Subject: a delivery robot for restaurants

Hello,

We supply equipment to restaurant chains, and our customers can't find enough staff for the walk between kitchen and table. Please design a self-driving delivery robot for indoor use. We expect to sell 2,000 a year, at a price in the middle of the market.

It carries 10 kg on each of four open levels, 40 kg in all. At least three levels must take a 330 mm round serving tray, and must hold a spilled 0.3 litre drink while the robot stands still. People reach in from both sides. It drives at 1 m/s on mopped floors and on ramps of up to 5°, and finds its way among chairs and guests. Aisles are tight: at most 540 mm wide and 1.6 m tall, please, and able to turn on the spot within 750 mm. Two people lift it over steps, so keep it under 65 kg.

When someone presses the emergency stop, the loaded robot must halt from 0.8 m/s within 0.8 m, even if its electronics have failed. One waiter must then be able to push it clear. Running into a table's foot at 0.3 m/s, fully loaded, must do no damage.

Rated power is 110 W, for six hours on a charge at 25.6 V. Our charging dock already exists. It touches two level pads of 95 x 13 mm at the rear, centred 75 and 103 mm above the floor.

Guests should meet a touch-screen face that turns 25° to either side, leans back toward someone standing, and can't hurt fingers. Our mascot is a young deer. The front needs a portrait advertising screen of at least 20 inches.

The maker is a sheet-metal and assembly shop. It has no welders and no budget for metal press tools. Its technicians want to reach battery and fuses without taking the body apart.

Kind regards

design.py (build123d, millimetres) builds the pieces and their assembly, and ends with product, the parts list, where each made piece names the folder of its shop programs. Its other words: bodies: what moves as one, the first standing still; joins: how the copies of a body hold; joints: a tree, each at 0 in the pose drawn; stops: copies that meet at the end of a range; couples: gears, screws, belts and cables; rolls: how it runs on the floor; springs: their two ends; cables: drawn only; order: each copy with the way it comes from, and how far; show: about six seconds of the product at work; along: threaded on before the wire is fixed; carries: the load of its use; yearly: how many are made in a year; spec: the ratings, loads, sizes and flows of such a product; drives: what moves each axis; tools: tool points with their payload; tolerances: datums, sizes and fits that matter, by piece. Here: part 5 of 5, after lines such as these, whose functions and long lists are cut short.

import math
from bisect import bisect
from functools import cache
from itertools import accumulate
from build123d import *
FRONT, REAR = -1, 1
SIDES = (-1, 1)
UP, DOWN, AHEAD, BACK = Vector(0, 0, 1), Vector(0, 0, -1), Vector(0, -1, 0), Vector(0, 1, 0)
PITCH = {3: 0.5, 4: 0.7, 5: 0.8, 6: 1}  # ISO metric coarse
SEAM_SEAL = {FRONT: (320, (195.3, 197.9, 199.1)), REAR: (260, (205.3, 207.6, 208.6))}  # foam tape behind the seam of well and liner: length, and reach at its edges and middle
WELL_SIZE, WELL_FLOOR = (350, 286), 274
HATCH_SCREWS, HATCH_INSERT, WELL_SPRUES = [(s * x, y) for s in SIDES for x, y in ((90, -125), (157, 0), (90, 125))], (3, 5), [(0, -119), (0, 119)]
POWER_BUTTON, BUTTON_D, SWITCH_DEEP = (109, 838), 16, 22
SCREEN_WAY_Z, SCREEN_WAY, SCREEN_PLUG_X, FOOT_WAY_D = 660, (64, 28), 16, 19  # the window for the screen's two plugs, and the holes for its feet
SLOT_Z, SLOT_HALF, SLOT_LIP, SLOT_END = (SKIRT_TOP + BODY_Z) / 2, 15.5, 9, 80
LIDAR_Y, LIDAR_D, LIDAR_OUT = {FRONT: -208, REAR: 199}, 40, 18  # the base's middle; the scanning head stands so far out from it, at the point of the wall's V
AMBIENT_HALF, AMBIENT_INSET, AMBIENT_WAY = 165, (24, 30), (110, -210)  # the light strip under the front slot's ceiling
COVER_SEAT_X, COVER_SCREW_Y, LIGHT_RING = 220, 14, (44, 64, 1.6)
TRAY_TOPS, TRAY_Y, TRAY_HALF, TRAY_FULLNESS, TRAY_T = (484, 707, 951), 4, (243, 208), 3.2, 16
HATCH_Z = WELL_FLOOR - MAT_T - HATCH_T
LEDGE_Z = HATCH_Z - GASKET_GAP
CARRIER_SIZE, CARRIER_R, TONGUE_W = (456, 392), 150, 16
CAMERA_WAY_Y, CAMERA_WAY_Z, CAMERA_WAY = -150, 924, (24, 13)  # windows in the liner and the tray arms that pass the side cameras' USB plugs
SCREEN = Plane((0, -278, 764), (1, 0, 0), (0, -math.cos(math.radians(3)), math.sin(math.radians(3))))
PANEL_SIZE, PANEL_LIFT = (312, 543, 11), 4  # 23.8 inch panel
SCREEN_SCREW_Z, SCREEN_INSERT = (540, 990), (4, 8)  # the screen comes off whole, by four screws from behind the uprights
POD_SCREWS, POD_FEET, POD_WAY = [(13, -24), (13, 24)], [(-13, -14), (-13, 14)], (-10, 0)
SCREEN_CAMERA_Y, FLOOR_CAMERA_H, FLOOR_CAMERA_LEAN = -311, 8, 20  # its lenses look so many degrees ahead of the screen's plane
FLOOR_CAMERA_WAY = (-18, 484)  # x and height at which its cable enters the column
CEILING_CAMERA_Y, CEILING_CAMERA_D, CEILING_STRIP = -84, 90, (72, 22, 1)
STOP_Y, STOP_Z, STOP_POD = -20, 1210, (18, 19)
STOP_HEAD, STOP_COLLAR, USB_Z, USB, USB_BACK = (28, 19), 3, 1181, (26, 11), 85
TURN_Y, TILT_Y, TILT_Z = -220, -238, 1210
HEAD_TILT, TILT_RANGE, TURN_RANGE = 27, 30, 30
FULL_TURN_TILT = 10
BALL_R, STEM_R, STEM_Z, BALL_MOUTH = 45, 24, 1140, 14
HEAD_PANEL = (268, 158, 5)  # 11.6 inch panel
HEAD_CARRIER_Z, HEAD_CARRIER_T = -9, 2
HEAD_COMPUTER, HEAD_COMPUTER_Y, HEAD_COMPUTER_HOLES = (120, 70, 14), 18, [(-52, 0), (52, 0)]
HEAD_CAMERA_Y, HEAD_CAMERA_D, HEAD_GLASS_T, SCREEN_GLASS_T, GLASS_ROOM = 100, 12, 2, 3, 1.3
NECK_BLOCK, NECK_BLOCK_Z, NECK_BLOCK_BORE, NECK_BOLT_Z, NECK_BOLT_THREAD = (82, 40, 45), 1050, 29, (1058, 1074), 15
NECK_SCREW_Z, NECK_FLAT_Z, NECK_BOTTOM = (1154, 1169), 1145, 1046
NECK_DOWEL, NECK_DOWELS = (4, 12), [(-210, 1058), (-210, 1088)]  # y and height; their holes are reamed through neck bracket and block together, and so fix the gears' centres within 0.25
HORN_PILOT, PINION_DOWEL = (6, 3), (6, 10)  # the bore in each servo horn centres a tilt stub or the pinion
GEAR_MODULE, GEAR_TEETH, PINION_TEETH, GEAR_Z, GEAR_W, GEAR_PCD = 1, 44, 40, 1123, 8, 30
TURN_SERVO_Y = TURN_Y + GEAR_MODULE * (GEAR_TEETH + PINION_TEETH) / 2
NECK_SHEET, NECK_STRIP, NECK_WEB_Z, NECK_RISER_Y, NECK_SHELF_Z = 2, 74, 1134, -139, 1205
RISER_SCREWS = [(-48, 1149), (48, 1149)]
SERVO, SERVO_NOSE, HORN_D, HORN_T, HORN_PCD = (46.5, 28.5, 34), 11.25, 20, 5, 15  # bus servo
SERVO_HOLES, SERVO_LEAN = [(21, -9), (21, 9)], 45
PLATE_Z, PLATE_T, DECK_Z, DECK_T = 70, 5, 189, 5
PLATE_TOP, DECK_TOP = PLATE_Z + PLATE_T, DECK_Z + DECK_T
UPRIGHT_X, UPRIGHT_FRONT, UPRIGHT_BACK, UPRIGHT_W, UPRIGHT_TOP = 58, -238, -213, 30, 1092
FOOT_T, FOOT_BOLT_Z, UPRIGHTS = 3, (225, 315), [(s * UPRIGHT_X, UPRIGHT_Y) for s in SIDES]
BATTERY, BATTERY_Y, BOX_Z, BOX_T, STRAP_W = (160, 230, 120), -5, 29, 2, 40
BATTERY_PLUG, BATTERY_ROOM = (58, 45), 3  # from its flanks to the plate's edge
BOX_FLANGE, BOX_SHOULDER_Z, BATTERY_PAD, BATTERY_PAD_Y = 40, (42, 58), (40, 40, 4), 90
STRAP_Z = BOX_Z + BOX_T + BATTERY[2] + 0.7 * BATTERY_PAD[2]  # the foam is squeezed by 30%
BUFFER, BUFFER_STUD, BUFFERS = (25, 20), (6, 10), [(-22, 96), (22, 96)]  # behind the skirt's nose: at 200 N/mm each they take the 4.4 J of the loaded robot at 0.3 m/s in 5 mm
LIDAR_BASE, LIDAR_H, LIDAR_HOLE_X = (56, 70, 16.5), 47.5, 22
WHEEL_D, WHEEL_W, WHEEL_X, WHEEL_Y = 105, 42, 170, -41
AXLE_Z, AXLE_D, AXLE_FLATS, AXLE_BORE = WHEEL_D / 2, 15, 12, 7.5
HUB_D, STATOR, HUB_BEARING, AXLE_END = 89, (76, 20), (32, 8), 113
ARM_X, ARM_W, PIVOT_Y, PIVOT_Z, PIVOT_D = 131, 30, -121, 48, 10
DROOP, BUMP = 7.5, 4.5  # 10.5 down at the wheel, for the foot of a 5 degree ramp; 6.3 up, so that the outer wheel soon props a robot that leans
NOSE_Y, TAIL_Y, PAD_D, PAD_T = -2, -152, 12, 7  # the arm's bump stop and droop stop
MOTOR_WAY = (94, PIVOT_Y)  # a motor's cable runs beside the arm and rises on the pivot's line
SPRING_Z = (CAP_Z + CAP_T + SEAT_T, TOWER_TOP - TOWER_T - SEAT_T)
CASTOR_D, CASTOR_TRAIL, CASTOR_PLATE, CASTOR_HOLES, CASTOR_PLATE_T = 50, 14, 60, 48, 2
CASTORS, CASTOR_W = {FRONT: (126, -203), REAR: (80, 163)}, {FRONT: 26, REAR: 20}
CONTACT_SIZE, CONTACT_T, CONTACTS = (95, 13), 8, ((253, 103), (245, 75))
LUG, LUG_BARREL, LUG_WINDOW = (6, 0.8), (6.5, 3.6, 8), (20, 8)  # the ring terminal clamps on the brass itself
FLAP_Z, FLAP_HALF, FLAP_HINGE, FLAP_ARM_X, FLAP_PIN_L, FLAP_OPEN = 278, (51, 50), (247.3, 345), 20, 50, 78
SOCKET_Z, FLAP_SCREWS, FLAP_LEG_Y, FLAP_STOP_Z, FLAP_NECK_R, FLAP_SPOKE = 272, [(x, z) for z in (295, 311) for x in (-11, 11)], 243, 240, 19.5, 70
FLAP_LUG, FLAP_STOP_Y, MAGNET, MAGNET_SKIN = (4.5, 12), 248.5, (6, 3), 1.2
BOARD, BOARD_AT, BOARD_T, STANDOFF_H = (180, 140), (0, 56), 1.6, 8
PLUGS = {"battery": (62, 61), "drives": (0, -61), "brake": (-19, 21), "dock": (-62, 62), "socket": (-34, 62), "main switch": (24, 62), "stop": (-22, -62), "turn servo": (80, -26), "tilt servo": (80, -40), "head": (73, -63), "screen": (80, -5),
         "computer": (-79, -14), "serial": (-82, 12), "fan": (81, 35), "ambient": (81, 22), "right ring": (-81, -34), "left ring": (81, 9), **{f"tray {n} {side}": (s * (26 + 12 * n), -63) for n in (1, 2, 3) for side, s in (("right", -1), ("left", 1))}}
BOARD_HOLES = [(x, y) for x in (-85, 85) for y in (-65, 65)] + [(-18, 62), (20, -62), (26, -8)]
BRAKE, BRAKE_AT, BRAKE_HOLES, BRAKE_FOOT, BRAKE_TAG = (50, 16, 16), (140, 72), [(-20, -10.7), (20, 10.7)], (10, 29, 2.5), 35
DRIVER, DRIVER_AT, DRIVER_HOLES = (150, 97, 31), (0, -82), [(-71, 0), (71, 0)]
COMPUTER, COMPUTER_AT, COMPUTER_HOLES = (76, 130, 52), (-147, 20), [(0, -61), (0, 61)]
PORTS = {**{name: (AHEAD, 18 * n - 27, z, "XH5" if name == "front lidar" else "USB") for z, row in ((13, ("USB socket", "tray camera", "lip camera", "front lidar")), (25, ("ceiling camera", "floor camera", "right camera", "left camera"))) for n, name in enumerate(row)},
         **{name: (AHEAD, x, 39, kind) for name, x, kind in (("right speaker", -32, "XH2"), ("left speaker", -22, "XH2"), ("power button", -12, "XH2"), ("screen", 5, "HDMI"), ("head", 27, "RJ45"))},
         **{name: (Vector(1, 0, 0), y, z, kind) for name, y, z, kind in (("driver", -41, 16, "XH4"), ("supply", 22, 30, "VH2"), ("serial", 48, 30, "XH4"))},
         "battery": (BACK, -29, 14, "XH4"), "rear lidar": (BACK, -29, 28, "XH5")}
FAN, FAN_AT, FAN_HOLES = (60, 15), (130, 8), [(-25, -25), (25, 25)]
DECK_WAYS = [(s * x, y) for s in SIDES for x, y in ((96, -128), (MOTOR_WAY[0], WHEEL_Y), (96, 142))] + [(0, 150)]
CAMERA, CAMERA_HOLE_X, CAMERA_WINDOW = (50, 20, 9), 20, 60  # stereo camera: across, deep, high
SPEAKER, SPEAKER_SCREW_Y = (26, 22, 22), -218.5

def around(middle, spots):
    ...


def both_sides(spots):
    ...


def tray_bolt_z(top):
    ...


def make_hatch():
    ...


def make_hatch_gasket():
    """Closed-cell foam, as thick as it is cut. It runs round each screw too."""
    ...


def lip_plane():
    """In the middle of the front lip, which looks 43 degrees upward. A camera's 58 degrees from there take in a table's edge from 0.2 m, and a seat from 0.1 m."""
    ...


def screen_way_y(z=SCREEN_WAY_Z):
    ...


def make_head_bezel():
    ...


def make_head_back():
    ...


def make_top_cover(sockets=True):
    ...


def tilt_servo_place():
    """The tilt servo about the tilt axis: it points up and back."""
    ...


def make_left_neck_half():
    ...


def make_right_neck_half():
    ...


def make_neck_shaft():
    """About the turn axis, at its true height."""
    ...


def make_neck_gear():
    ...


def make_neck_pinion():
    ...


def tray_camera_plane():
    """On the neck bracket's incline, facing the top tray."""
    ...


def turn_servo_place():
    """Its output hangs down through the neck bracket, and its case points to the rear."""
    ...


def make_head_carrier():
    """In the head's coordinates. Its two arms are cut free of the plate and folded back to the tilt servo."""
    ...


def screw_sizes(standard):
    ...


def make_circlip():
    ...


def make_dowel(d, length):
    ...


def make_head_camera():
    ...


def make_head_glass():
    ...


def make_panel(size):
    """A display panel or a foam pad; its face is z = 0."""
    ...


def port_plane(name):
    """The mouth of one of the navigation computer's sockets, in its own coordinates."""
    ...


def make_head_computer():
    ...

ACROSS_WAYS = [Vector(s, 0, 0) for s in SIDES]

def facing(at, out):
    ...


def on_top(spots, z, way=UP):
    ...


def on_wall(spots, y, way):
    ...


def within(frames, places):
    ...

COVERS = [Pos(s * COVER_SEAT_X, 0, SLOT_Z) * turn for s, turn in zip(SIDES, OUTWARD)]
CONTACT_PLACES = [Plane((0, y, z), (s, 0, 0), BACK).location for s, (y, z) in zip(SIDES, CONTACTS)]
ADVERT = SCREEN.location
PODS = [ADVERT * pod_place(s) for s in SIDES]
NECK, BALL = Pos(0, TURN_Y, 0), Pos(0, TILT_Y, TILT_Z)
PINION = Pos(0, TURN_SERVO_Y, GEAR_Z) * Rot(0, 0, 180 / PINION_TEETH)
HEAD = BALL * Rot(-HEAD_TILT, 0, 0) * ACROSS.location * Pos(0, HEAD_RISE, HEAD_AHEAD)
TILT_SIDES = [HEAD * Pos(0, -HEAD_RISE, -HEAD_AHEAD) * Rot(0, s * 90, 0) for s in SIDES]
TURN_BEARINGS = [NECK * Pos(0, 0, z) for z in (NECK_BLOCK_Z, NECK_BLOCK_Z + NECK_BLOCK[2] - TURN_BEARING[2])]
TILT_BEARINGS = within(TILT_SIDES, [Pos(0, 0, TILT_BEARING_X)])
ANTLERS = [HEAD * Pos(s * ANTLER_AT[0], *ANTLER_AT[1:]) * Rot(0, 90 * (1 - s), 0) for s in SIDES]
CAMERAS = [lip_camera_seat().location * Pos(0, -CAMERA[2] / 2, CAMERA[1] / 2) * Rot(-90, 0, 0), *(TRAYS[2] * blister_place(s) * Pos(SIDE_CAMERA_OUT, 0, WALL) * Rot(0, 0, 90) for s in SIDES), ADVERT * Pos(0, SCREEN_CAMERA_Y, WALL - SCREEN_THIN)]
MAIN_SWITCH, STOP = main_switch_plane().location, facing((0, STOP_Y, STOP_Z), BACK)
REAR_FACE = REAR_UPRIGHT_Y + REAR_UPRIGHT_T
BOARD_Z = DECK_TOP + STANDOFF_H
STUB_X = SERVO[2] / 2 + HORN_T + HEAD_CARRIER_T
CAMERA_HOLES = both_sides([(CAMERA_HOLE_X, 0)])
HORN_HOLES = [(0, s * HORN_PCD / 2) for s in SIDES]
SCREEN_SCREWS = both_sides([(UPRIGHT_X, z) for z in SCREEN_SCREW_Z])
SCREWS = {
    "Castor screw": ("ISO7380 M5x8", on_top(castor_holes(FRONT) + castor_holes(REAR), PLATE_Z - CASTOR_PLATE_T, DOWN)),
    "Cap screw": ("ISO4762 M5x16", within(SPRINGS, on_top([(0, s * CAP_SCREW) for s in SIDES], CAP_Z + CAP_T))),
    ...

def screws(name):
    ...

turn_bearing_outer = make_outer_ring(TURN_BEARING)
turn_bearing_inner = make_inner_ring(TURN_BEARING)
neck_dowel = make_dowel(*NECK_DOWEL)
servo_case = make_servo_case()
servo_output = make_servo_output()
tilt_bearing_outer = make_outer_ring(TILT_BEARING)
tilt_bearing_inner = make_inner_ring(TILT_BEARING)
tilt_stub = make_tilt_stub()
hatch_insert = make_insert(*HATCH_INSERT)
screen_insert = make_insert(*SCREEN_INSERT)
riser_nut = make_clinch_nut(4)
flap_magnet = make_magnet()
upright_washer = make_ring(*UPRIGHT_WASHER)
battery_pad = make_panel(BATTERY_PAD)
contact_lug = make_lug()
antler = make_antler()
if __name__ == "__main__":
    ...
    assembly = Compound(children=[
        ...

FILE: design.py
        *[place * neck_dowel for place in [facing(out * (NECK_BLOCK[0] / 2 + NECK_SHEET) + Vector(0, y, z), -out) for out in ACROSS_WAYS for y, z in NECK_DOWELS]],  # Neck dowel
        NECK * make_neck_shaft(),  # Neck shaft-1
        *[place * turn_bearing_outer for place in TURN_BEARINGS],  # Turn bearing outer
        *[place * turn_bearing_inner for place in TURN_BEARINGS],  # Turn bearing inner
        NECK * Pos(0, 0, NECK_BLOCK_Z - 1.25) * make_circlip(),  # Circlip-1
        NECK * Pos(0, 0, GEAR_Z) * make_neck_gear(),  # Neck gear-1
        PINION * make_neck_pinion(),  # Neck pinion-1
        PINION * Pos(0, 0, 0.5) * make_dowel(*PINION_DOWEL),  # Pinion dowel-1
        *[place * servo_case for place in [turn_servo_place(), BALL * tilt_servo_place()]],  # Servo case
        *[place * servo_output for place in [PINION * Pos(0, 0, GEAR_W + HORN_T + SERVO[2] / 2), TILT_SIDES[1]]],  # Servo output
        BALL * make_right_neck_half(),  # Right neck half-1
        BALL * make_left_neck_half(),  # Left neck half-1
        *[place * tilt_bearing_outer for place in TILT_BEARINGS],  # Tilt bearing outer
        *[place * tilt_bearing_inner for place in TILT_BEARINGS],  # Tilt bearing inner
        *[place * tilt_stub for place in within(TILT_SIDES, [Pos(0, 0, STUB_X)])],  # Tilt stub
        HEAD * make_head_carrier(),  # Head carrier-1
        HEAD * make_head_bezel(),  # Head bezel-1
        HEAD * make_head_back(),  # Head back-1
        HEAD * make_top_cover(),  # Top cover-1
        HEAD * make_head_glass(),  # Head glass-1
        HEAD * Pos(0, 0, -HEAD_GLASS_T) * make_panel(HEAD_PANEL),  # Head panel-1
        HEAD * Pos(0, HEAD_CAMERA_Y, 0) * make_head_camera(),  # Head camera-1
        HEAD * Pos(0, HEAD_COMPUTER_Y, HEAD_CARRIER_Z - HEAD_CARRIER_T) * make_head_computer(),  # Head computer-1
        Pos(0, 0, HATCH_Z) * make_hatch(),  # Hatch-1
        Pos(0, 0, LEDGE_Z) * make_hatch_gasket(),  # Hatch gasket-1
        *[place * hatch_insert for place in on_top(HATCH_SCREWS, HATCH_Z)],  # Hatch insert
        *[place * screen_insert for place in on_wall(SCREEN_SCREWS, UPRIGHT_FRONT, BACK)],  # Screen insert
        *[place * riser_nut for place in on_wall(RISER_SCREWS, NECK_RISER_Y - NECK_SHEET / 2, AHEAD)],  # Riser nut
        *[place * flap_magnet for place in [facing((0, y, FLAP_STOP_Z), way) for y, way in ((FLAP_STOP_Y - MAGNET_SKIN, AHEAD), (FLAP_STOP_Y, BACK))]],  # Flap magnet
        *[place * upright_washer for place in on_top(UPRIGHTS, DECK_TOP + FOOT_T)],  # Upright washer
        *[place * battery_pad for place in on_top([(0, BATTERY_Y + s * BATTERY_PAD_Y) for s in SIDES], STRAP_Z)],  # Battery pad
        *[place * contact_lug for place in CONTACT_PLACES],  # Contact lug
        *[place * antler for place in ANTLERS],  # Antler
        *screws("Castor screw"),  # Castor screw
        *screws("Cap screw"),  # Cap screw
        *screws("Clevis screw"),  # Clevis screw
        *screws("Tower screw"),  # Tower screw
        *screws("Strap screw"),  # Strap screw
        *screws("Battery screw"),  # Battery screw
        *screws("Post screw"),  # Post screw
        *screws("Lidar screw"),  # Lidar screw
        *screws("Camera screw"),  # Camera screw
        *screws("Sunk camera screw"),  # Sunk camera screw
        *screws("Skirt screw"),  # Skirt screw
        *screws("Ear screw"),  # Ear screw
        *screws("Lug screw"),  # Lug screw
        *screws("Contact screw"),  # Contact screw
        *screws("Stand screw"),  # Stand screw
        *screws("Bumper screw"),  # Bumper screw
        *screws("Slot screw"),  # Slot screw
        *screws("Floor screw"),  # Floor screw
        *screws("Foot screw"),  # Foot screw
        *screws("Upright screw"),  # Upright screw
        *screws("Board screw"),  # Board screw
        *screws("Unit screw"),  # Unit screw
        *screws("Fan screw"),  # Fan screw
        *screws("Brake screw"),  # Brake screw
        *screws("Cover screw"),  # Cover screw
        *screws("Bracket screw"),  # Bracket screw
        *screws("Well screw"),  # Well screw
        *screws("Hatch screw"),  # Hatch screw
        *screws("Upright bolt"),  # Upright bolt
        *screws("Neck bolt"),  # Neck bolt
        *screws("Turn servo screw"),  # Turn servo screw
        *screws("Pinion screw"),  # Pinion screw
        *screws("Gear screw"),  # Gear screw
        *screws("Speaker screw"),  # Speaker screw
        *screws("Liner screw"),  # Liner screw
        *screws("Skin screw"),  # Skin screw
        *screws("Bottom screw"),  # Bottom screw
        *screws("Belly screw"),  # Belly screw
        *screws("Tray arm screw"),  # Tray arm screw
        *screws("Tray bolt"),  # Tray bolt
        *screws("Rear tray bolt"),  # Rear tray bolt
        *screws("Rear upright bolt"),  # Rear upright bolt
        *screws("Port screw"),  # Port screw
        *screws("Flap screw"),  # Flap screw
        *screws("Pillar screw"),  # Pillar screw
        *screws("Shell screw"),  # Shell screw
        *screws("Column screw"),  # Column screw
        *screws("Bezel screw"),  # Bezel screw
        *screws("Pod foot screw"),  # Pod foot screw
        *screws("Pod screw"),  # Pod screw
        *screws("Screen screw"),  # Screen screw
        *screws("Arm top screw"),  # Arm top screw
        *screws("Long arm top screw"),  # Long arm top screw
        *screws("Arm screw"),  # Arm screw
        *screws("Riser screw"),  # Riser screw
        *screws("Stub screw"),  # Stub screw
        *screws("Head computer screw"),  # Head computer screw
        *screws("Tilt servo screw"),  # Tilt servo screw
        *screws("Neck screw"),  # Neck screw
        *screws("Head screw"),  # Head screw
        *screws("Band screw"),  # Band screw
    ])


# ---------------------------------------------------------------- the product


def xyz(point):
    return [round(v, 3) + 0.0 for v in Vector(point)]


def made(material, finish, *names):
    return {name: {"folder": name.lower().replace(" ", "_"), "material": material, "finish": finish} for name in names}


def bought(what, finish, material, grams, threads=()):
    return {"bought": what, "finish": finish, "material": material, "grams": grams, **({"threads": list(threads)} if threads else {})}


def threads(spots, d, start, end, male=False, pitch=None):
    return [{"male": male, "d": d, "pitch": pitch or PITCH[d], "from": [x, y, start], "to": [x, y, end]} for x, y in spots]


def copies(name, *numbers):
    return [f"{name}-{n}" for n in numbers or range(1, len(SCREWS[name][1]) + 1)]


def pair(name, n):
    """The two copies that belong to side or tray n."""
    return copies(name, 2 * n - 1, 2 * n)


WHITE, BLACK, CHARCOAL = "#f1eee6 plastic", "#17171a plastic", "#2b2b2d plastic"
HUB_MOTOR = "brushless hub servo motor 24 V 100 W, 105 x 42 tyre, with Hall sensors and encoder"
BUS_SERVO = "bus servo 6 to 12 V, 250:1 steel gears, absolute encoder, settable torque limit, 2 N m stall at 6 V"
STOP_BUTTON = "emergency stop button 16 mm, 28 mm head, twist release, 2 NC"
FAN_UNIT = "axial fan 60 x 60 x 15, 12 V, 28 m3/h"
CASTOR_UNITS = {name: f"swivel castor, top plate 60 x 60, 50 x {CASTOR_W[end]} polyurethane, short trail, 40 kg" for name, end in (("Front", FRONT), ("Rear", REAR))}
BARREL = threads([(0, 0)], BUTTON_D, -12, -0.5, True, 1)
CAMERA_BACK_THREADS = [{"male": False, "d": 3, "pitch": PITCH[3], "from": [x, CAMERA[1] / 2, CAMERA[2] / 2], "to": [x, CAMERA[1] / 2 - 6, CAMERA[2] / 2]} for x, _ in CAMERA_HOLES]

PIECES = {
    **made("ABS", WHITE, "Front shell", "Rear shell", "Flap", "Front skirt", "Rear skirt", "Rear slot floor", "Rear slot ceiling", "Side cover", "Screen back", "Screen bezel", "Pod front", "Pod back", "Head bezel"),
    **made("ABS", BLACK, "Pillar cap", "Front liner", "Rear liner", "Well", "Charge port", "Head back", "Top cover"),
    **made("ABS", CHARCOAL, "Arm top", "Arm underside", "Tray skin", "Top tray skin", "Tray bottom", "Belly"),
    **made("ABS", "#9b958d plastic", "Front band", "Rear band", "Front slot ceiling"),
    **made("ABS", "#6d645c plastic", "Front slot floor"),
    **made("PC", "#3f9fe6 plastic", "Side light"),
    **made("PC", "#dde4ff plastic", "Left diffuser", "Right diffuser"),
    **made("PC-ABS", BLACK, "Left neck half", "Right neck half"),
    **made("acetal (POM)", "white plastic", "Spring seat"),
    **made("silicone", "#38383a rubber", "Tray mat", "Well mat"),
    **made("silicone", "#b97a6c rubber", "Antler"),
    **made("mild steel S235", "zinc steel", "Chassis plate", "Deck", "Front stand", "Rear stand", "Clevis", "Axle cap", "Spring tower", "Column foot", "Rear foot", "Rear upright", "Front bumper", "Rear bumper"),
    **made("steel DC01", "zinc steel", "Battery box", "Battery strap", "Side bracket", "Neck bracket"),
    **made("stainless steel 303", "stainless steel", "Pivot pin", "Tilt stub"),
    **made("steel C45", "blackened steel", "Neck gear", "Neck pinion"),
    **made("spring steel", "blackened steel", "Spring"),
    **made("aluminium 6061-T6", "aluminium", "Post", "Swing arm", "Tray carrier", "Top tray carrier", "Tray arm", "Neck block", "Neck shaft"),
    **made("aluminium 6063-T6", "aluminium", "Upright", "Flap arm"),
    **made("aluminium 5052-H32", "aluminium", "Head carrier", "Hatch"),
    **made("foam", "black rubber", "Hatch gasket"),
    **made("foam", "#8a8a8a rubber", "End tape"),  # double-sided acrylic foam
    **made("brass C360", "nickel", "Dock contact"),
    **made("FR4", "green", "Power board"),
    **{name: {"bought": standard} for name, (standard, _) in SCREWS.items()},
    **{f"Turn bearing {ring}": {"bought": "BEARING 6804"} for ring in ("inner", "outer")},
    **{f"Tilt bearing {ring}": {"bought": "BEARING 686"} for ring in ("inner", "outer")},
    "Clinch nut": {"bought": "CLINCH M4"},
    "Pivot clip": {"bought": "DIN6799 8"},
    "Stop pad": {"bought": f"FOOT {PAD_D}x{PAD_T}"},
    "Neck dowel": {"bought": "ISO2338 {}x{}".format(*NECK_DOWEL)},
    "Pinion dowel": {"bought": "ISO2338 {}x{}".format(*PINION_DOWEL)},
    "Riser nut": {"bought": "CLINCH M4"},
    "Hatch insert": {"bought": "INSERT M{}x{}".format(*HATCH_INSERT)},
    "Screen insert": {"bought": "INSERT M{}x{}".format(*SCREEN_INSERT)},
    "Flap magnet": {"bought": "MAGNET {}x{}".format(*MAGNET)},
    "Flap pin": bought("hinge pin 3 x 50, one end straight-knurled to 3.2", "stainless steel", "stainless steel", 3),
    "Upright washer": bought("thick washer DIN 7349 for M6, 17 x 3", "zinc steel", "steel", 4.6),
    "Side tape": bought("double-sided acrylic foam tape 9 x 1.1, 460 long", "#8a8a8a rubber", "foam", 3.3),
    "Battery pad": bought("self-adhesive EPDM foam pad 40 x 40 x 4", "black rubber", "foam", 1),
    **{f"{name} seam seal": bought(f"self-adhesive closed-cell EPDM foam tape 15 x 2, {SEAM_SEAL[end][0]} long", "black rubber", "foam", 1.4) for name, end in (("Front", FRONT), ("Rear", REAR))},
    "Contact lug": bought("bare ring terminal 1.5 mm2, M3, bent 90 degrees", "tin", "copper", 0.8),
    "Pivot bush": bought("flanged plain bush 10 x 12 x 10, flange 18, plastic", "dark grey plastic", "filled pa6 with solid lubricant", 0.71),
    "Wave washer": {**bought("wave spring washer 10.3 x 18 x 0.25, three waves, 2 high when free", "blackened spring steel", "spring steel", 0.35), "flexible": True},
    "Deck grommet": bought("cable grommet, 22 mm hole, 5 mm plate", "black rubber", "rubber", 1.2),
    "Motor grommet": bought("slit cable grommet, 12 mm hole, 5 mm plate", "black rubber", "rubber", 0.6),
    "Nose buffer": bought("rubber buffer 25 x 20, 55 Shore A, with one M6 stud 10 long", "black rubber", "rubber", 20, threads([(0, 0)], BUFFER_STUD[0], 0, -BUFFER_STUD[1], True)),
    "Lip window": bought("cover glass 62 x 14 x 1, black, clear to infrared", "#0d0d10 paint", "glass", 2),
    "Circlip": {**bought("retaining ring DIN 471 for a 20 mm shaft", "blackened spring steel", "spring steel", 1.3), "flexible": True},
    "Standoff": bought("brass board pillar M3, 8 high, with a 6 mm stud", "brass", "brass", 1.8, threads([(0, 0)], 3, 0, -6, True) + threads([(0, 0)], 3, STANDOFF_H, 2)),
    "Switch nut": bought("thin panel nut M16x1, hexagon 19, 2.5 thick, brass", "nickel", "brass", 2.4, threads([(0, 0)], BUTTON_D, 0, 2.5, pitch=1)),
    "Socket nut": bought("thin panel nut M20x1, hexagon 23, 2 thick, brass", "nickel", "brass", 2.4, threads([(0, 0)], 20, 0, 2, pitch=1)),
    "Hub stator": bought(HUB_MOTOR, "steel", "steel", 650),
    "Hub bearing": bought(HUB_MOTOR, "steel", "steel", 28),
    "Hub rotor": bought(HUB_MOTOR, "#2a2a2a paint", "aluminium", 750),
    "Tyre": bought(HUB_MOTOR, "black rubber", "rubber", 115),
    **{f"{name} castor {part}": bought(unit, *look) for name, unit in CASTOR_UNITS.items() for part, look in (("plate", ("zinc steel", "steel", 80)), ("fork", ("blackened steel", "steel", 85)), ("wheel", ("#2e2e30 rubber", "rubber", 45)))},
    "Battery": bought("LiFePO4 battery pack 25.6 V 28.5 Ah with 40 A terminal fuse, protection board, cell balancing, thermistor and a coulomb counter on CAN", "#2d5fa8 plastic", "lithium cells in pvc", 6500),
    "Lidar": bought("2D lidar 12 V 2.5 W, 25 m", "#0d0d10 plastic", "pc", 170, threads(both_sides([(LIDAR_HOLE_X, 0)]), 3, 0, 7)),
    "Stereo camera": bought("stereo depth camera 5 V 1.5 W, USB", "#0d0d10 plastic", "aluminium", 22, threads(CAMERA_HOLES, 3, 0, 6) + CAMERA_BACK_THREADS),
    "Floor camera": bought(f"stereo depth camera 5 V 1.5 W, USB, lenses inclined {FLOOR_CAMERA_LEAN} degrees", "#0d0d10 plastic", "aluminium", 20, threads(CAMERA_HOLES, 3, 0, 6)),
    "Tray camera": bought("depth camera 5 V 1.5 W, USB", "#0d0d10 plastic", "aluminium", 30, threads(CAMERA_HOLES, 3, 0, 6)),
    "Ceiling camera": bought("infrared ceiling camera with lamp ring and window, 5 V 2 W, USB", "#0d0d10 plastic", "pc", 55),
    "Head camera": bought("colour camera module 5 V 0.5 W, USB", "#3a3f4a plastic", "pc", 4),
    "Screen glass": bought("cover glass 3 mm, black border", "#0b0b1c paint", "glass", 1500),
    "Screen panel": bought("23.8 inch LCD panel 1080 x 1920 with controller, 12 V 22 W", "#555555 paint", "steel and glass", 2300),
    "Head glass": bought("touch cover glass 2 mm, black border", "#0b0b1c paint", "glass", 310),
    "Head panel": bought("11.6 inch LCD panel 1920 x 1080, 12 V 4 W", "#555555 paint", "steel and glass", 260),
    "Head computer": bought("Android interface computer with radios, 12 V 6 W", "aluminium", "aluminium", 140, threads(HEAD_COMPUTER_HOLES, 3, 0, -6)),
    "Navigation computer": bought("navigation computer with inertial sensor, USB hub, two powered serial ports and audio amplifier, 12 V 15 W", "#303030 paint", "aluminium", 450),
    "Wheel driver": bought("two-channel hub servo driver 24 V, 15 A rated and 30 A peak a channel, CAN", "#303030 paint", "aluminium", 420),
    "Brake resistor": bought("wire-wound resistor in an aluminium case, 0.33 ohm, 50 W rating", "#c9a23a paint", "aluminium", 32),
    "Fan frame": bought(FAN_UNIT, "black plastic", "pbt, glass-filled", 24),
    "Fan rotor": bought(FAN_UNIT, "dark grey plastic", "pbt, glass-filled", 17),
    "Speaker": bought("box speaker 4 ohm 3 W", "black plastic", "abs", 20),
    "Servo case": bought(BUS_SERVO, "black plastic", "aluminium", 74, threads(SERVO_HOLES, 3, -SERVO[2] / 2, 6 - SERVO[2] / 2) + threads(SERVO_HOLES, 3, SERVO[2] / 2, SERVO[2] / 2 - 6)),
    "Servo output": bought(BUS_SERVO, "aluminium", "aluminium", 12, [t for s in SIDES for t in threads(HORN_HOLES, 3, s * (SERVO[2] / 2 + HORN_T), s * SERVO[2] / 2)]),
    "Main switch": bought("latching metal switch for a 16 mm hole, with solder tabs, 36 V 3 A", "stainless steel", "stainless steel", 12, BARREL),
    "Power button": bought("momentary metal switch for a 16 mm hole, with solder tabs, 36 V 3 A", "stainless steel", "stainless steel", 12, BARREL),
    "Stop switch": bought(STOP_BUTTON, "black plastic", "pa6", 9, BARREL),
    "Stop head": bought(STOP_BUTTON, "#d42a20 plastic", "pa6", 5),
    "Pod button": bought("lit push button 30 mm, momentary, 12 V 0.2 W", "#f4f2ff plastic", "pc", 10),
    "Charge socket": bought("round two-pin charger inlet, M20 barrel, 60 V 10 A", "nickel", "zinc alloy", 19, threads([(0, 0)], 20, 0, 13, True, 1)),
    "USB socket": bought("recessed USB A panel socket, 5 V 0.5 A", "black plastic", "pvc", 6),
    "Tray light": bought("side-firing RGB LED strip 12 V 1.5 W, self-adhesive", "white plastic", "polyimide", 6),
    "Ambient light": bought("RGB LED strip 12 V 1.5 W, self-adhesive", "#d9d9d9 plastic", "silicone", 6),
    "Light ring": bought("LED ring 64 mm, 12 V 1 W, self-adhesive", "white plastic", "FR4", 6),
}

NAMED_SIDES = ((1, "right", -1), (2, "left", 1))
CASTOR_SPOTS = [(f"{name.lower()} {side}", name, n, s * CASTORS[end][0], CASTORS[end][1]) for name, end in (("Front", FRONT), ("Rear", REAR)) for n, side, s in NAMED_SIDES]
HATCH_INSERTS, SCREEN_INSERTS = copies("Hatch insert", *range(1, len(HATCH_SCREWS) + 1)), copies("Screen insert", *range(1, len(SCREEN_SCREWS) + 1))
SCREEN_TAPES, NECK_DOWEL_COPIES = pair("End tape", 1) + pair("Side tape", 1), copies("Neck dowel", 1, 2, 3, 4)

BODIES = {
    "base": ["Chassis plate-1"],
    **{f"{side} arm": [f"Swing arm-{n}", f"Axle cap-{n}", f"Hub stator-{n}", f"Spring seat-{2 * n - 1}", *pair("Pivot bush", n), *pair("Cap screw", n), *pair("Hub bearing", n)] for n, side, _ in NAMED_SIDES},
    **{f"{side} wheel": [f"Hub rotor-{n}", f"Tyre-{n}"] for n, side, _ in NAMED_SIDES},
    **{f"{spot} {part}": [f"{name} castor {part}-{n}"] for spot, name, n, _, _ in CASTOR_SPOTS for part in ("fork", "wheel")},
    "neck": ["Neck shaft-1", "Neck gear-1", "Circlip-1", "Left neck half-1", "Right neck half-1", "Servo case-2", *pair("Turn bearing inner", 1), *pair("Tilt bearing outer", 1), *copies("Gear screw"), *copies("Neck screw"), *copies("Tilt servo screw")],
    "pinion": ["Neck pinion-1", "Pinion dowel-1", "Servo output-1", *copies("Pinion screw")],
    "head": ["Head carrier-1", "Head bezel-1", "Head back-1", "Top cover-1", "Head glass-1", "Head panel-1", "Head camera-1", "Head computer-1", "Servo output-2", *pair("Antler", 1), *pair("Tilt stub", 1), *pair("Tilt bearing inner", 1),
             *copies("Stub screw"), *copies("Head computer screw"), *copies("Head screw")],
    "flap": ["Flap-1", "Flap arm-1", "Flap magnet-2", *copies("Flap screw")],
}

JOINS = [
    *([bush, f"Swing arm-{n}", "press"] for n in (1, 2) for bush in pair("Pivot bush", n)),
    *([pad, "Chassis plate-1", "glue"] for pad in copies("Stop pad", 1, 2, 3, 4)),
    *([f"Hub stator-{n}", f"Axle cap-{n}", "clamp"] for n in (1, 2)),
    *([f"Light ring-{n}", f"Side light-{n}", "glue"] for n in (1, 2)),
    *([light, carrier, "glue"] for n, carrier in enumerate(("Tray carrier-1", "Tray carrier-2", "Top tray carrier-1"), 1) for light in pair("Tray light", n)),
    *([f"Tray mat-{n}", skin, "rests"] for n, skin in enumerate(("Tray skin-1", "Tray skin-2", "Top tray skin-1"), 1)),
    *([nut, stand, "press"] for n, stand in ((1, "Front stand-1"), (2, "Rear stand-1")) for nut in pair("Clinch nut", n)),
    *([nut, "Neck bracket-1", "press"] for nut in pair("Riser nut", 1)),
    *([ring, "Neck block-1", "press"] for ring in pair("Turn bearing outer", 1)),
    *([f"Tilt bearing outer-{n}", f"{side.title()} neck half-1", "glue"] for n, side, _ in NAMED_SIDES),
    *([antler, "Top cover-1", "press"] for antler in pair("Antler", 1)),
    *([insert, "Well-1", "press"] for insert in HATCH_INSERTS),  # knurled, and melted in
    *([insert, "Screen back-1", "press"] for insert in SCREEN_INSERTS),  # knurled, and melted in
    *([pad, "Battery strap-1", "glue"] for pad in pair("Battery pad", 1)),
    *([magnet, seat, "glue"] for magnet, seat in zip(pair("Flap magnet", 1), ("Charge port-1", "Flap-1"))),
    *([seal, "Well-1", "glue"] for seal in ("Hatch gasket-1", "Front seam seal-1", "Rear seam seal-1")),
    *([f"{name} seam seal-1", f"{name} liner-1", "glue"] for name in ("Front", "Rear")),
    *([dowel, "Neck block-1", "press"] for dowel in NECK_DOWEL_COPIES),
    ["Pinion dowel-1", "Neck pinion-1", "press"],
    ["Well mat-1", "Hatch-1", "rests"],
    ["Ambient light-1", "Front slot ceiling-1", "glue"],
    ["Lip window-1", "Front slot floor-1", "glue"],
    ["Flap pin-1", "Charge port-1", "press"],
    *([tape, face, "glue"] for tape in SCREEN_TAPES for face in ("Screen glass-1", "Screen bezel-1")),
    ["Screen panel-1", "Screen glass-1", "glue"],
    ["Head glass-1", "Head bezel-1", "glue"],  # stretch-release tape, which is pulled out to reach the head's screws
    ["Head panel-1", "Head glass-1", "glue"],
    ["Head camera-1", "Head bezel-1", "glue"],
    ["Ceiling camera-1", "Arm top-1", "glue"],
    ["USB socket-1", "Arm underside-1", "glue"],
]


def hinge(name, on, moves, at, axis, **words):
    return {"name": name, "type": "hinge", "on": on, "moves": moves, "at": list(at), "axis": list(axis), **words}

JOINTS = [
    *(hinge(f"{side} suspension", "base", f"{side} arm", (s * ARM_X, PIVOT_Y, PIVOT_Z), (1, 0, 0), range=[-DROOP, BUMP]) for _, side, s in NAMED_SIDES),
    *(hinge(f"{side} drive", f"{side} arm", f"{side} wheel", (s * WHEEL_X, WHEEL_Y, AXLE_Z), (1, 0, 0)) for _, side, s in NAMED_SIDES),
    *(hinge(f"{spot} swivel", "base", f"{spot} fork", (x, y, PLATE_Z), (0, 0, 1)) for spot, _, _, x, y in CASTOR_SPOTS),
    *(hinge(f"{spot} castor", f"{spot} fork", f"{spot} wheel", (x, y + CASTOR_TRAIL, CASTOR_D / 2), (1, 0, 0)) for spot, _, _, x, y in CASTOR_SPOTS),
    hinge("head turn", "base", "neck", (0, TURN_Y, STEM_Z), (0, 0, 1), range=[-TURN_RANGE, TURN_RANGE]),
    hinge("turn pinion", "base", "pinion", (0, TURN_SERVO_Y, GEAR_Z), (0, 0, 1)),
    hinge("head tilt", "neck", "head", (0, TILT_Y, TILT_Z), (1, 0, 0), range=[HEAD_TILT - TILT_RANGE, HEAD_TILT]),
    hinge("charging flap", "base", "flap", (0, *FLAP_HINGE), (1, 0, 0), range=[0, FLAP_OPEN], holds_by="hand"),  # it falls shut, and two magnets keep it so
]


def put(names, way=None, travel=40):
    return {"put": [names] if isinstance(names, str) else names, **({"from": xyz(way), "travel": travel} if way else {})}


def drive(name, *numbers, sunk=0):
    """The steps that drive these screws, one step for each direction; sunk is the depth of their wells."""
    standard, places = SCREWS[name]
    ways = {}
    for n in numbers or range(1, len(places) + 1):
        ways.setdefault(tuple(xyz(Plane(places[n - 1]).z_dir)), []).append(f"{name}-{n}")
    return [put(names, way, screw_sizes(standard)[2] + 2 + sunk) for way, names in ways.items()]


def group(name, way, travel, *steps):
    """Built on the bench, then fitted."""
    return [{"group": name, "steps": list(steps)}, put(f"@{name}", way, travel)]


def suspension_steps(n, side, s):
    out = Vector(s, 0, 0)
    return group(f"{side} suspension", DOWN, 120, put(f"Swing arm-{n}"), *(put(bush, way, 15) for bush, way in zip(pair("Pivot bush", n), ACROSS_WAYS)),
                 put([f"Hub stator-{n}", f"Hub rotor-{n}", f"Tyre-{n}", *pair("Hub bearing", n)], UP, 70), put(f"Axle cap-{n}", UP), *drive("Cap screw", 2 * n - 1, 2 * n),
                 *(put(washer, way, 15) for washer, way in zip(pair("Wave washer", n), ACROSS_WAYS)), put(f"Clevis-{n}", UP), put(f"Pivot pin-{n}", out, 50), put(f"Pivot clip-{n}", DOWN, 20))


def skirt_steps(n, name, end):
    if end == FRONT:
        camera = [put("Stereo camera-1", lip_plane().z_dir), *drive("Camera screw", 1, 2)]
        skirt, floor = [put(pair("Nose buffer", 1), AHEAD, 12), put("Front skirt-1", AHEAD, 150)], group("front floor", UP, 60, put("Front slot floor-1"), put("Lip window-1", lip_plane().z_dir))
    else:
        camera, floor = [], [put("Rear slot floor-1", UP, 60)]
        skirt = group("contacts", BACK, 150, put("Rear skirt-1"), put(pair("Dock contact", 1), BACK), *drive("Contact screw"), put(pair("Contact lug", 1), AHEAD), *drive("Lug screw"))
    return group(f"{name.lower()} skirt", BACK * end, 260, put(f"{name} stand-1"), put(pair("Clinch nut", n), UP, 10), put(f"Lidar-{n}", UP), *drive("Lidar screw", 2 * n - 1, 2 * n), *camera,
                 put(f"{name} bumper-1", DOWN, 80), *drive("Stand screw", 2 * n - 1, 2 * n), *skirt, *drive("Skirt screw", *range(4 * n - 3, 4 * n + 1)), *floor, *drive("Floor screw", 2 * n - 1, 2 * n))


def cover_steps(n, side, s):
    inward = Vector(-s, 0, 0)
    return group(f"{side} side cover", -inward, 70, put(f"Side light-{n}"), put(f"Light ring-{n}", -inward), put(f"Side cover-{n}", -inward), put(f"Side bracket-{n}", inward), *drive("Cover screw", 2 * n - 1, 2 * n))


def tray_steps(n):
    carrier, skin = ("Top tray carrier-1", "Top tray skin-1") if n == 3 else (f"Tray carrier-{n}", f"Tray skin-{n}")
    arms = [put(pair("Tray arm", 1), DOWN), *drive("Tray arm screw")] * (n == 3)
    under = [put(f"Tray bottom-{n}", DOWN), *drive("Bottom screw", *range(6 * n - 5, 6 * n + 1))] if n < 3 else []
    return group(f"tray {n}", BACK, 60, put(carrier), *(put(light, way) for light, way in zip(pair("Tray light", n), ACROSS_WAYS)), *arms, put(skin, UP), *drive("Skin screw", *range(4 * n - 3, 4 * n + 1)),
                 put([f"Left diffuser-{n}", f"Right diffuser-{n}"], DOWN), *under)


def neck_half_steps(n, side, s):
    return [*group(f"{side} neck half", (s, 0, 0), 60, put(f"{side.title()} neck half-1"), put([f"Tilt bearing outer-{n}", f"Tilt bearing inner-{n}"], (-s, 0, 0))), *drive("Tilt servo screw", 2 * n - 1, 2 * n)]


FACE, VIEWER = Plane(HEAD).z_dir, SCREEN.z_dir

ORDER = [
    put("Chassis plate-1"), put(pair("Motor grommet", 1), UP, 15), put(copies("Stop pad", 1, 2, 3, 4), DOWN),
    *(step for side in NAMED_SIDES for step in suspension_steps(*side)), *drive("Clevis screw"),
    put(copies("Spring seat", 1, 3), UP, 60), put(pair("Spring", 1), UP, 60), put(copies("Spring seat", 2, 4), UP), put(pair("Spring tower", 1), UP, 70), *drive("Tower screw"),
    *(put([f"{name} castor {part}-{n}" for part in ("plate", "fork", "wheel")], DOWN) for _, name, n, _, _ in CASTOR_SPOTS), *drive("Castor screw"),
    *group("strap", UP, 100, put("Battery strap-1"), put(pair("Battery pad", 1), DOWN, 90)), *drive("Strap screw"),
    put(copies("Post", 1, 2, 3, 4), UP), *drive("Post screw", 1, 2, 3, 4),
    *group("deck", UP, 100, put("Deck-1"), put(copies("Deck grommet", *range(1, len(DECK_WAYS) + 1)), UP, 15),
           put("Column foot-1", UP), put(pair("Upright washer", 1), UP, 140), put(pair("Upright", 1), UP, 140), *drive("Upright screw"), *drive("Upright bolt"),
           *group("front ceiling", DOWN, 50, put("Front slot ceiling-1"), put("Ambient light-1", DOWN)),
           *group("rear ceiling", DOWN, 50, put("Rear slot ceiling-1"), put("Main switch-1", Plane(MAIN_SWITCH).z_dir, 25), put("Switch nut-1", -Plane(MAIN_SWITCH).z_dir, 25)),
           *drive("Slot screw")),
    put("Rear foot-1", UP), *drive("Post screw", 5, 6, 7, 8), *drive("Foot screw"),
    put(copies("Standoff", *range(1, len(BOARD_HOLES) + 1)), UP), put("Power board-1", UP), *drive("Board screw"),
    put(["Wheel driver-1", "Navigation computer-1"], UP), *drive("Unit screw"), put(["Fan frame-1", "Fan rotor-1"], UP), *drive("Fan screw"), put("Brake resistor-1", UP), *drive("Brake screw"),
    *(step for side in NAMED_SIDES for step in cover_steps(*side)), *drive("Bracket screw"),
    *group("well", UP, 150, put("Well-1"), put(HATCH_INSERTS, UP, 10), put("Hatch gasket-1", UP), put("Front seam seal-1", AHEAD)), *drive("Well screw"), put("Hatch-1", UP), *drive("Hatch screw"),
    *group("neck base", UP, 60, put("Neck block-1"), *(put([f"Turn bearing outer-{n}", f"Turn bearing inner-{n}"], way, 15) for n, way in ((1, DOWN), (2, UP))),
           *group("turn drive", UP, 60, put("Neck bracket-1"), put(pair("Riser nut", 1), AHEAD, 10), put("Tray camera-1", tray_camera_plane().z_dir), *drive("Camera screw", 3, 4),
                  put(["Servo case-1", "Servo output-1"], UP, 60), *drive("Turn servo screw"), *group("pinion", DOWN, 40, put("Neck pinion-1"), put("Pinion dowel-1", UP, 15)), *drive("Pinion screw")),
           *(put(pair("Neck dowel", n), way, 15) for n, way in enumerate(ACROSS_WAYS, 1))), *drive("Neck bolt"),
    put(pair("Speaker", 1), UP, 15), *drive("Speaker screw"),
    *group("front liner", BACK, 60, put("Front liner-1"), put("Power button-1", BACK), put("Switch nut-2", AHEAD)), *drive("Liner screw"),
    *(step for n in (1, 2, 3) for step in tray_steps(n)), *drive("Tray bolt"),
    put("Rear liner-1", BACK), put("Rear seam seal-1", BACK), put("Rear upright-1", BACK), *drive("Rear upright bolt"), *drive("Rear tray bolt"),
    *group("charge port", BACK, 40, put("Charge port-1"), put("Flap magnet-1", AHEAD), put("Charge socket-1", AHEAD), put("Socket nut-1", BACK)), *drive("Port screw"),
    *group("flap", BACK, 40, put("Flap-1"), put("Flap magnet-2", AHEAD), put("Flap arm-1", AHEAD), *drive("Flap screw")), put("Flap pin-1", (1, 0, 0), 60),
    put("Rear shell-1", BACK, 280), put("Pillar cap-1", BACK), *drive("Pillar screw", sunk=20), put("Front shell-1", AHEAD, 300), *drive("Shell screw", sunk=25), *drive("Column screw"),
    *group("screen", VIEWER, 60, put("Screen back-1"), put(SCREEN_INSERTS, BACK, 12), put("Floor camera-1", VIEWER), *drive("Sunk camera screw", 5, 6), put(pair("Pod back", 1), -VIEWER), *drive("Pod foot screw"),
           *group("advertising display", VIEWER, 40, put("Screen glass-1"), put("Screen panel-1", -VIEWER), put(SCREEN_TAPES, -VIEWER), put("Screen bezel-1", -VIEWER)), *drive("Bezel screw", sunk=12),
           put(pair("Pod button", 1), VIEWER), put(pair("Pod front", 1), VIEWER), *drive("Pod screw", sunk=30)), *drive("Screen screw", sunk=8),
    *group("belly", DOWN, 90, put("Belly-1"), put(copies("Stereo camera", 2, 3), UP), *drive("Sunk camera screw", 1, 2, 3, 4)), *drive("Belly screw", sunk=50),
    *group("arm top", UP, 190, put("Arm top-1"), put("Ceiling camera-1", UP)), *drive("Arm top screw"), *drive("Long arm top screw"),
    *group("head", UP, 200, put("Head carrier-1"), put(["Servo case-2", "Servo output-2"], -FACE, 60), *(put(stub, way) for stub, way in zip(pair("Tilt stub", 1), ACROSS_WAYS)), *drive("Stub screw"),
           put("Head computer-1", -FACE), *drive("Head computer screw"), *neck_half_steps(*NAMED_SIDES[0]),
           *group("neck shaft", (1, 0, 0), 50, put("Neck shaft-1"), put("Neck gear-1", DOWN, 90), *drive("Gear screw")), *drive("Neck screw", 1, 2),
           *neck_half_steps(*NAMED_SIDES[1]), *drive("Neck screw", 3, 4), put("Head back-1", -FACE, 100), put("Top cover-1", -FACE, 60),
           *group("head bezel", FACE, 40, put("Head bezel-1"), put("Head camera-1", -FACE)), *drive("Head screw"),
           *group("head display", FACE, 40, put("Head glass-1"), put("Head panel-1", -FACE)), put(pair("Antler", 1), Plane(HEAD).y_dir, 50)),
    put("Circlip-1", DOWN, 15),
    *group("arm underside", BACK, 220, put("Arm underside-1"), put(["Stop switch-1", "Stop head-1"], BACK), put("Switch nut-3", AHEAD), put("USB socket-1", BACK)), *drive("Arm screw"), *drive("Riser screw"),
    *skirt_steps(1, "Front", FRONT), *skirt_steps(2, "Rear", REAR), *drive("Bumper screw"), *drive("Ear screw"),
    *group("battery", DOWN, 150, put("Battery box-1"), put("Battery-1", UP, 60)), *drive("Battery screw"),
    put("Front band-1", DOWN, 80), put("Rear band-1", DOWN, 80), *drive("Band screw"),
    put(["Well mat-1", *copies("Tray mat", 1, 2, 3)], UP, 30),
]


def cable(d, *way):
    """A cable through corners, each rounded to over three diameters. A name in the way says which body carries the corners after it."""
    body, corners = "base", []
    for item in way:
        if isinstance(item, str):
            body = item
        else:
            corners.append((body, Vector(item)))
    legs = [(b - a).normalized() for (_, a), (_, b) in zip(corners, corners[1:])]
    through = [(*corners[0], legs[0])]
    for (body, corner), before, after in zip(corners[1:], legs, legs[1:]):
        back = 3.1 * d * math.tan(math.radians(before.get_angle(after)) / 2)
        through += [(body, corner - before * back, before), (body, corner + after * back, after)]
    return {"d": d, "finish": "black rubber", "through": [[body, xyz(at), xyz(heading)] for body, at, heading in (*through, (*corners[-1], legs[-1]))]}


def spots(place, *points):
    return [(place * Pos(point)).position for point in points]


def plug(name, z, pole=0):
    """From a plug on the power board, or from one of its poles, up to the height at which its cable runs."""
    x, y = around(BOARD_AT, around(PLUGS[name], [(2.5 * pole, 0)]))[0]
    return (x, y, BOARD_Z + BOARD_T), (x, y, z)


def port(name, straight=40):
    """Out of a socket of the navigation computer, and straight on for the plug's length."""
    return spots(Pos(*COMPUTER_AT, DECK_TOP) * port_plane(name).location, (0, 0, 0), (0, 0, straight))


def lane(x, y, z):
    """Forward under the well to the foot of a lane in the column."""
    return (x, -142, z), (x, y, z)


def tray_light_cable(n, side, s):
    y, z = -212 - 6 * n, tray_bolt_z(TRAY_TOPS[n - 1])
    centre, r = Vector(CARRIER_SIZE[0] / 2 - CARRIER_R, CARRIER_R - CARRIER_SIZE[1] / 2), CARRIER_R + 3
    rim = [centre + Vector(0, -reach).rotate(Axis.Z, angle) for angle, reach in ((10, r), (20, r), (30, r), (40, r), (46, r - 1.5))]
    return cable(2, *plug(f"tray {n} {side}", 258 - 4 * n), *lane(s * 84, y, 258 - 4 * n), (s * 84, y, 340), (s * 79, y, 370), (s * 79, y, z), (s * 79, TRAY_Y + centre.Y - r, z), *((s * p.X, TRAY_Y + p.Y, z) for p in rim))


def side_camera_cable(n, side, s):
    x, z = -18 + 6 * s, CAMERA_WAY_Z
    return cable(3, *port(f"{side} camera"), (-80, -100 + 7 * s, 230), *lane(x, -226, 230), (x, -226, 870), (s * 2.5, -226, 895), (s * 2.5, -226, z), (s * 2.5, CAMERA_WAY_Y, z), (s * 128, CAMERA_WAY_Y, z), *spots(CAMERAS[n], (0, 30, 9), (0, CAMERA[1] / 2, 6)))


def up_the_arm(x, y, z):
    """Outside an upright, past the neck and into the sensor arm."""
    return *lane(x, y, z), (x, y, 1055), (x, y + 32, 1110)


def through_the_neck(lane_x, z, x, y):
    """Up a lane between the uprights and into the neck shaft's bore."""
    return *lane(lane_x, y, z), (lane_x, y, 960), (x, y, 1010), (x, y, NECK_BOTTOM), "neck"


# Rails and who hangs on them:
#   25.6 V from the battery, 30 A fuse, through the main relay that the main switch closes. Both switch leads have a 0.2 A fuse.
#   Charging, 10 A fuse: dock contacts and charge socket each feed the battery through an ideal diode (0.3 W at 10 A), and the power board senses each. A charger in the socket locks the drives out.
#   25.6 V drives, 20 A peak: wheel driver, and from it each hub motor with its Hall sensors and encoder. One contact of the emergency stop holds the stop relay, and the other a transistor switch in series,
#     which also charges the driver's capacitors gently; the board's controller checks both. The relay's coil is fed behind the main switch, and returns through a transistor that the controller holds on
#     and a comparator shuts off under 18 V. So the stop, the main switch, a blown fuse, the battery's protection, a lost converter or a controller that trips each drop it, and it connects the brake resistor.
#   12 V, 2 x 5 A from two converters on the power board, with a fuse at every plug: navigation computer (3.3 A at most, 5 A blade fuse, 10 A plug) and right lights, 3.8 A; advertising screen, head computer, fan and left lights, 3.6 A.
#   6.5 V servos, 5 A from a third converter on the drives' rail: both neck servos with their encoders, 1.2 A each at stall, on one serial bus. At least 6 V reach them under load.
#   The navigation computer feeds and reads lidars (12 V, on its two powered serial ports), all cameras but the head's, USB socket (5 V), speakers and power button. On CAN it commands the wheel driver and reads the battery's gauge; it talks to the head computer over Ethernet.
#   The screen's controller reads the pod buttons; the head computer drives the head's panel and camera. No motor has a holding brake, so that the robot can be pushed with the stop pressed.
# Every way passes its leads' plugs one by one. The looms are tied to the deck and the uprights, and the three neck cables part at plugs under the shaft; ties and plugs are not drawn
CABLES = [
    cable(7, (BATTERY_PLUG[0], BATTERY_Y + BATTERY_PLUG[1] + 13, 157), (BATTERY_PLUG[0], 80, 157), (102, 80, 157), (102, 80, 92), (98, 143, 92), (98, 143, 235), *plug("battery", 235)[::-1]),  # its loop lets the battery down
    *(cable(3, (s * LUG_BARREL[0], y - LUG_BARREL[2], z), (s * LUG_BARREL[0], 228, z), (s * LUG_BARREL[0], 205, 96 - 2 * s), (-96 + 2 * s, 175, 96 - 2 * s), (-96 + 2 * s, 142, 96 - 2 * s), (-96 + 2 * s, 142, 232 - 2 * s), *plug("dock", 232 - 2 * s, s)[::-1]) for s, (y, z) in zip(SIDES, CONTACTS)),
    cable(5, (0, REAR_FACE - 13.5, SOCKET_Z), (0, 190, SOCKET_Z), (0, 160, 235), *plug("socket", 235)[::-1]),
    cable(2.5, *spots(MAIN_SWITCH, (0, 0, -SWITCH_DEEP), (0, 0, -48)), (100, 105, SLOT_Z), (91, 139, SLOT_Z), (91, 139, 222), *plug("main switch", 222)[::-1]),
    cable(6, *plug("drives", 247), (0, -46, 247), (0, -46, DECK_TOP + DRIVER[2] - 5)),
    *(cable(6, f"{side} arm", (s * AXLE_END, WHEEL_Y, AXLE_Z), (s * MOTOR_WAY[0], WHEEL_Y, AXLE_Z), "base", *((s * MOTOR_WAY[0], y, z) for y, z in ((PIVOT_Y, 44), (PIVOT_Y, 98), (WHEEL_Y, 150), (WHEEL_Y, 213))), (s * (DRIVER[0] / 2 - 9), WHEEL_Y, 213))
      for _, side, s in NAMED_SIDES),
    *(cable(d, *plug(start, DECK_TOP + PORTS[end][2]), port(end)[0]) for d, start, end in ((4, "computer", "supply"), (3, "serial", "serial"))),
    cable(3, *port("driver", 64), (-45, DRIVER_AT[1] + DRIVER[1] / 2, 210)),
    cable(3, *plug("fan", 224), (112, 50, 224), (112, 50, 202), (112, FAN_AT[1] + FAN[0] / 2, 202)),
    *(cable(2.5, *plug("brake", z, -s), (BRAKE_AT[0] + s * BRAKE_TAG, BRAKE_AT[1], z), (BRAKE_AT[0] + s * BRAKE_TAG, BRAKE_AT[1], DECK_TOP + BRAKE[2] / 2)) for s, z in zip(SIDES, (234, 237))),
    cable(3, (BATTERY_PLUG[0] - 8, BATTERY_Y + BATTERY_PLUG[1], 160), (-100, BATTERY_Y + BATTERY_PLUG[1], 160), (-100, 70, 100), (-96, 137, 100), (-96, 137, 208), *port("battery")[::-1]),
    cable(4, (0, LIDAR_Y[FRONT] + LIDAR_BASE[1] / 2, 138), (0, -140, 138), (-92, -125, 138), (-92, -125, 207), *port("front lidar")[::-1]),
    cable(4, (0, LIDAR_Y[REAR] - LIDAR_BASE[1] / 2, 138), (0, 150, 138), (0, 150, 222), (-50, 162, 222), (-118, 162, 222), port("rear lidar")[0]),
    cable(3, *spots(CAMERAS[0], *((x, 0, CAMERA[2] / 2) for x in (-CAMERA[0] / 2, -40))), (-56, -258, 135), (-68, -225, 135), (-99, -131, 135), (-99, -131, 207), *port("lip camera")[::-1]),
    cable(3, (AMBIENT_WAY[0], -229, 177.8), (AMBIENT_WAY[0], AMBIENT_WAY[1] - 4, 177.8), (AMBIENT_WAY[0], AMBIENT_WAY[1] + 4, 185), (96, -128, 185), (96, -128, 228), *plug("ambient", 228)[::-1]),
    *(cable(3, *spots(COVERS[n - 1], (0, LIGHT_RING[0] / 2, 4), (0, 0, 6)), (s * 130, 0, SLOT_Z), (s * 99, -44, SLOT_Z), (s * 99, -44, 222), *plug(f"{side} ring", 222)[::-1]) for n, side, s in NAMED_SIDES),
    *(tray_light_cable(n, side, s) for n in (1, 2, 3) for _, side, s in NAMED_SIDES),
    *(side_camera_cable(*side) for side in NAMED_SIDES),
    *(cable(d, *start, *lane(s * 3, -231, z), (s * 3, -231, 560), (s * SCREEN_PLUG_X, -231, 610), (s * SCREEN_PLUG_X, -231, SCREEN_WAY_Z), *spots(ADVERT, (s * SCREEN_PLUG_X, screen_way_y(), -SCREEN_GLASS_T - PANEL_SIZE[2])))
      for d, start, s, z in ((4, plug("screen", 242), 1, 242), (5, port("screen", 44), -1, 237))),
    *(cable(1.4, *spots(pod, *((x, y, z) for x, z in ((10, -11), (10, -20), (POD_WAY[0], -20), (POD_WAY[0], -5), (-40, -5), (-52, 0))))) for pod in PODS for y in (-0.8, 0.8)),
    cable(3, *port("floor camera", 78), *lane(FLOOR_CAMERA_WAY[0], -232, 235), (FLOOR_CAMERA_WAY[0], -232, FLOOR_CAMERA_WAY[1]),
          *spots(ADVERT, *((FLOOR_CAMERA_WAY[0], y, -9.5) for y in (screen_way_y(FLOOR_CAMERA_WAY[1]), SCREEN_CAMERA_Y + CAMERA[1] / 2)))),
    cable(2.5, *port("power button", 80), (-100, -134, 262), (95, -134, 262), (95, -216, 262), (95, -216, 770), (POWER_BUTTON[0], -226, 800), (POWER_BUTTON[0], -226, POWER_BUTTON[1] - 3)),
    cable(2.5, *port("right speaker", 94), *lane(-89, -228, 228), (-89, -228, 1060), (-89, -220, 1103), (-UPRIGHT_X - SPEAKER[0] / 2, -220, 1103)),
    cable(2.5, *port("left speaker", 87), (-100, -138, 258), (100, -138, 258), (100, -228, 258), (100, -228, 300), (89, -228, 340), (89, -228, 1060), (89, -220, 1103), (UPRIGHT_X + SPEAKER[0] / 2, -220, 1103)),
    cable(3, *plug("turn servo", 247), *up_the_arm(89, -221, 247), (60, -168, 1155), (SERVO[1] / 2, -168, 1155)),
    cable(4, *plug("stop", 243), *up_the_arm(-89, -222, 243), (-72, -135, 1165), (-52, -72, 1194), (-20, -58, 1194), (-3, STOP_Y - SWITCH_DEEP - 2, STOP_Z - 4)),
    cable(3, *port("ceiling camera", 90), *up_the_arm(-101, -221, 219), (-80, -135, 1172), (-45, CEILING_CAMERA_Y, 1216), (-17, CEILING_CAMERA_Y, 1219)),
    cable(3, *port("tray camera", 90), *up_the_arm(-107, -215, 213), (-84, -145, 1140), *spots(tray_camera_plane().location, (-62, 0, 8), (-CAMERA_WINDOW / 2, 0, 8))),
    cable(3, *port("USB socket", 100), *up_the_arm(-95, -215, 207), (-72, -138, 1155), (-50, -89, 1183), (-30, -79, 1182), (-USB[0] / 2, -79, USB_Z)),
    *(cable(4, *start, *through_the_neck(lane_x, z, x, TURN_Y - 1), (x, TURN_Y - 1, 1184), (x, TILT_Y - 6, 1184), "head", *spots(HEAD, (x, -88, -18), (x, HEAD_COMPUTER_Y - HEAD_COMPUTER[1] / 2, -18)))
      for start, lane_x, z, x in ((plug("head", 237), 20, 237, -2.2), (port("head", 44), 26, 233, 2.2))),
    cable(2.5, *plug("tilt servo", 242), *through_the_neck(14, 242, 0, TURN_Y + 3), (0, TURN_Y + 3, 1185), *spots(BALL * tilt_servo_place(), (10, -SERVO[1] / 2, 0))),
    cable(2.5, "head", *spots(HEAD, (0, HEAD_COMPUTER_Y + HEAD_COMPUTER[1] / 2, -18), (0, 66, -18), (0, 66, -HEAD_GLASS_T - HEAD_PANEL[2]))),
    cable(2, "head", *spots(HEAD, (12, HEAD_COMPUTER_Y + HEAD_COMPUTER[1] / 2, -21), (0, HEAD_CAMERA_Y, -21), (0, HEAD_CAMERA_Y, -12))),
]


WHEEL_SPEED = round(math.degrees(1000 / AXLE_Z))  # 1 m/s
LEVELS = [("Hatch-1", 0, WELL_FLOOR), *((skin, TRAY_Y, top) for skin, top in zip(("Tray skin-1", "Tray skin-2", "Top tray skin-1"), TRAY_TOPS))]

product = {
    "name": "Keenon DINERBOT T10 restaurant delivery robot",
    "yearly": 2000,
    "pieces": PIECES,
    "bodies": BODIES,
    "joins": JOINS,
    "joints": JOINTS,
    "stops": [*({"joint": f"{side} suspension", "at": at, "between": [f"Swing arm-{n}", pad]} for n, side, _ in NAMED_SIDES for at, pad in zip((-DROOP, BUMP), pair("Stop pad", n))),
              {"joint": "charging flap", "at": 0, "between": ["Flap-1", "Charge port-1"]}, {"joint": "charging flap", "at": FLAP_OPEN, "between": ["Flap arm-1", "Rear shell-1"]}],
    "couples": [{"follows": "turn pinion", "drive": "head turn", "ratio": -GEAR_TEETH / PINION_TEETH, "between": ["Neck pinion-1", "Neck gear-1"]}],
    "springs": [{"copy": f"Spring-{n}", "from": [f"{side} arm", [s * ARM_X, WHEEL_Y, SPRING_Z[0]]], "to": ["base", [s * ARM_X, WHEEL_Y, SPRING_Z[1]]]} for n, side, s in NAMED_SIDES],
    "rolls": {"along": [0, -1, 0], "wheels": [*([f"{side} drive", f"Tyre-{n}"] for n, side, _ in NAMED_SIDES), *([f"{spot} castor", f"{name} castor wheel-{n}"] for spot, name, n, _, _ in CASTOR_SPOTS)]},
    "drives": [*({"joint": f"{side} drive", "by": [f"Hub stator-{n}", f"Hub rotor-{n}"], "rated": 4, "peak": 12, "speed": WHEEL_SPEED, "brake": False} for n, side, _ in NAMED_SIDES),
               {"joint": "head turn", "by": ["Servo case-1", "Servo output-1"], "rated": 1.5, "peak": 2.2, "speed": 60, "brake": False},
               {"joint": "head tilt", "by": ["Servo case-2", "Servo output-2"], "rated": 1.4, "peak": 2, "speed": 60, "brake": False}],
    "tools": [{"on": level, "at": [0, y, z], "payload_kg": 10} for level, y, z in LEVELS],
    "carries": [{"on": [level], "newtons": 100} for level, _, _ in LEVELS],
    "tolerances": {"together": [["Neck block", "Neck bracket"]]},
    "cables": CABLES,
    "order": ORDER,
    "show": [{"move": {"roll": 500, "head tilt": 20}, "seconds": 2}, {"move": {"head turn": TURN_RANGE, "head tilt": FULL_TURN_TILT / 2}, "seconds": 1}, {"move": {"head turn": -TURN_RANGE}, "seconds": 1.2},
             {"move": {"head turn": 0, "head tilt": HEAD_TILT}, "seconds": 0.8}, {"move": {"roll": 800, "head tilt": 0}, "seconds": 1.5}],
    "spec": {"grams": 59000, "size": [486, 555, None], "volts": 25.6, "watts": 110, "run_hours": 6},
}
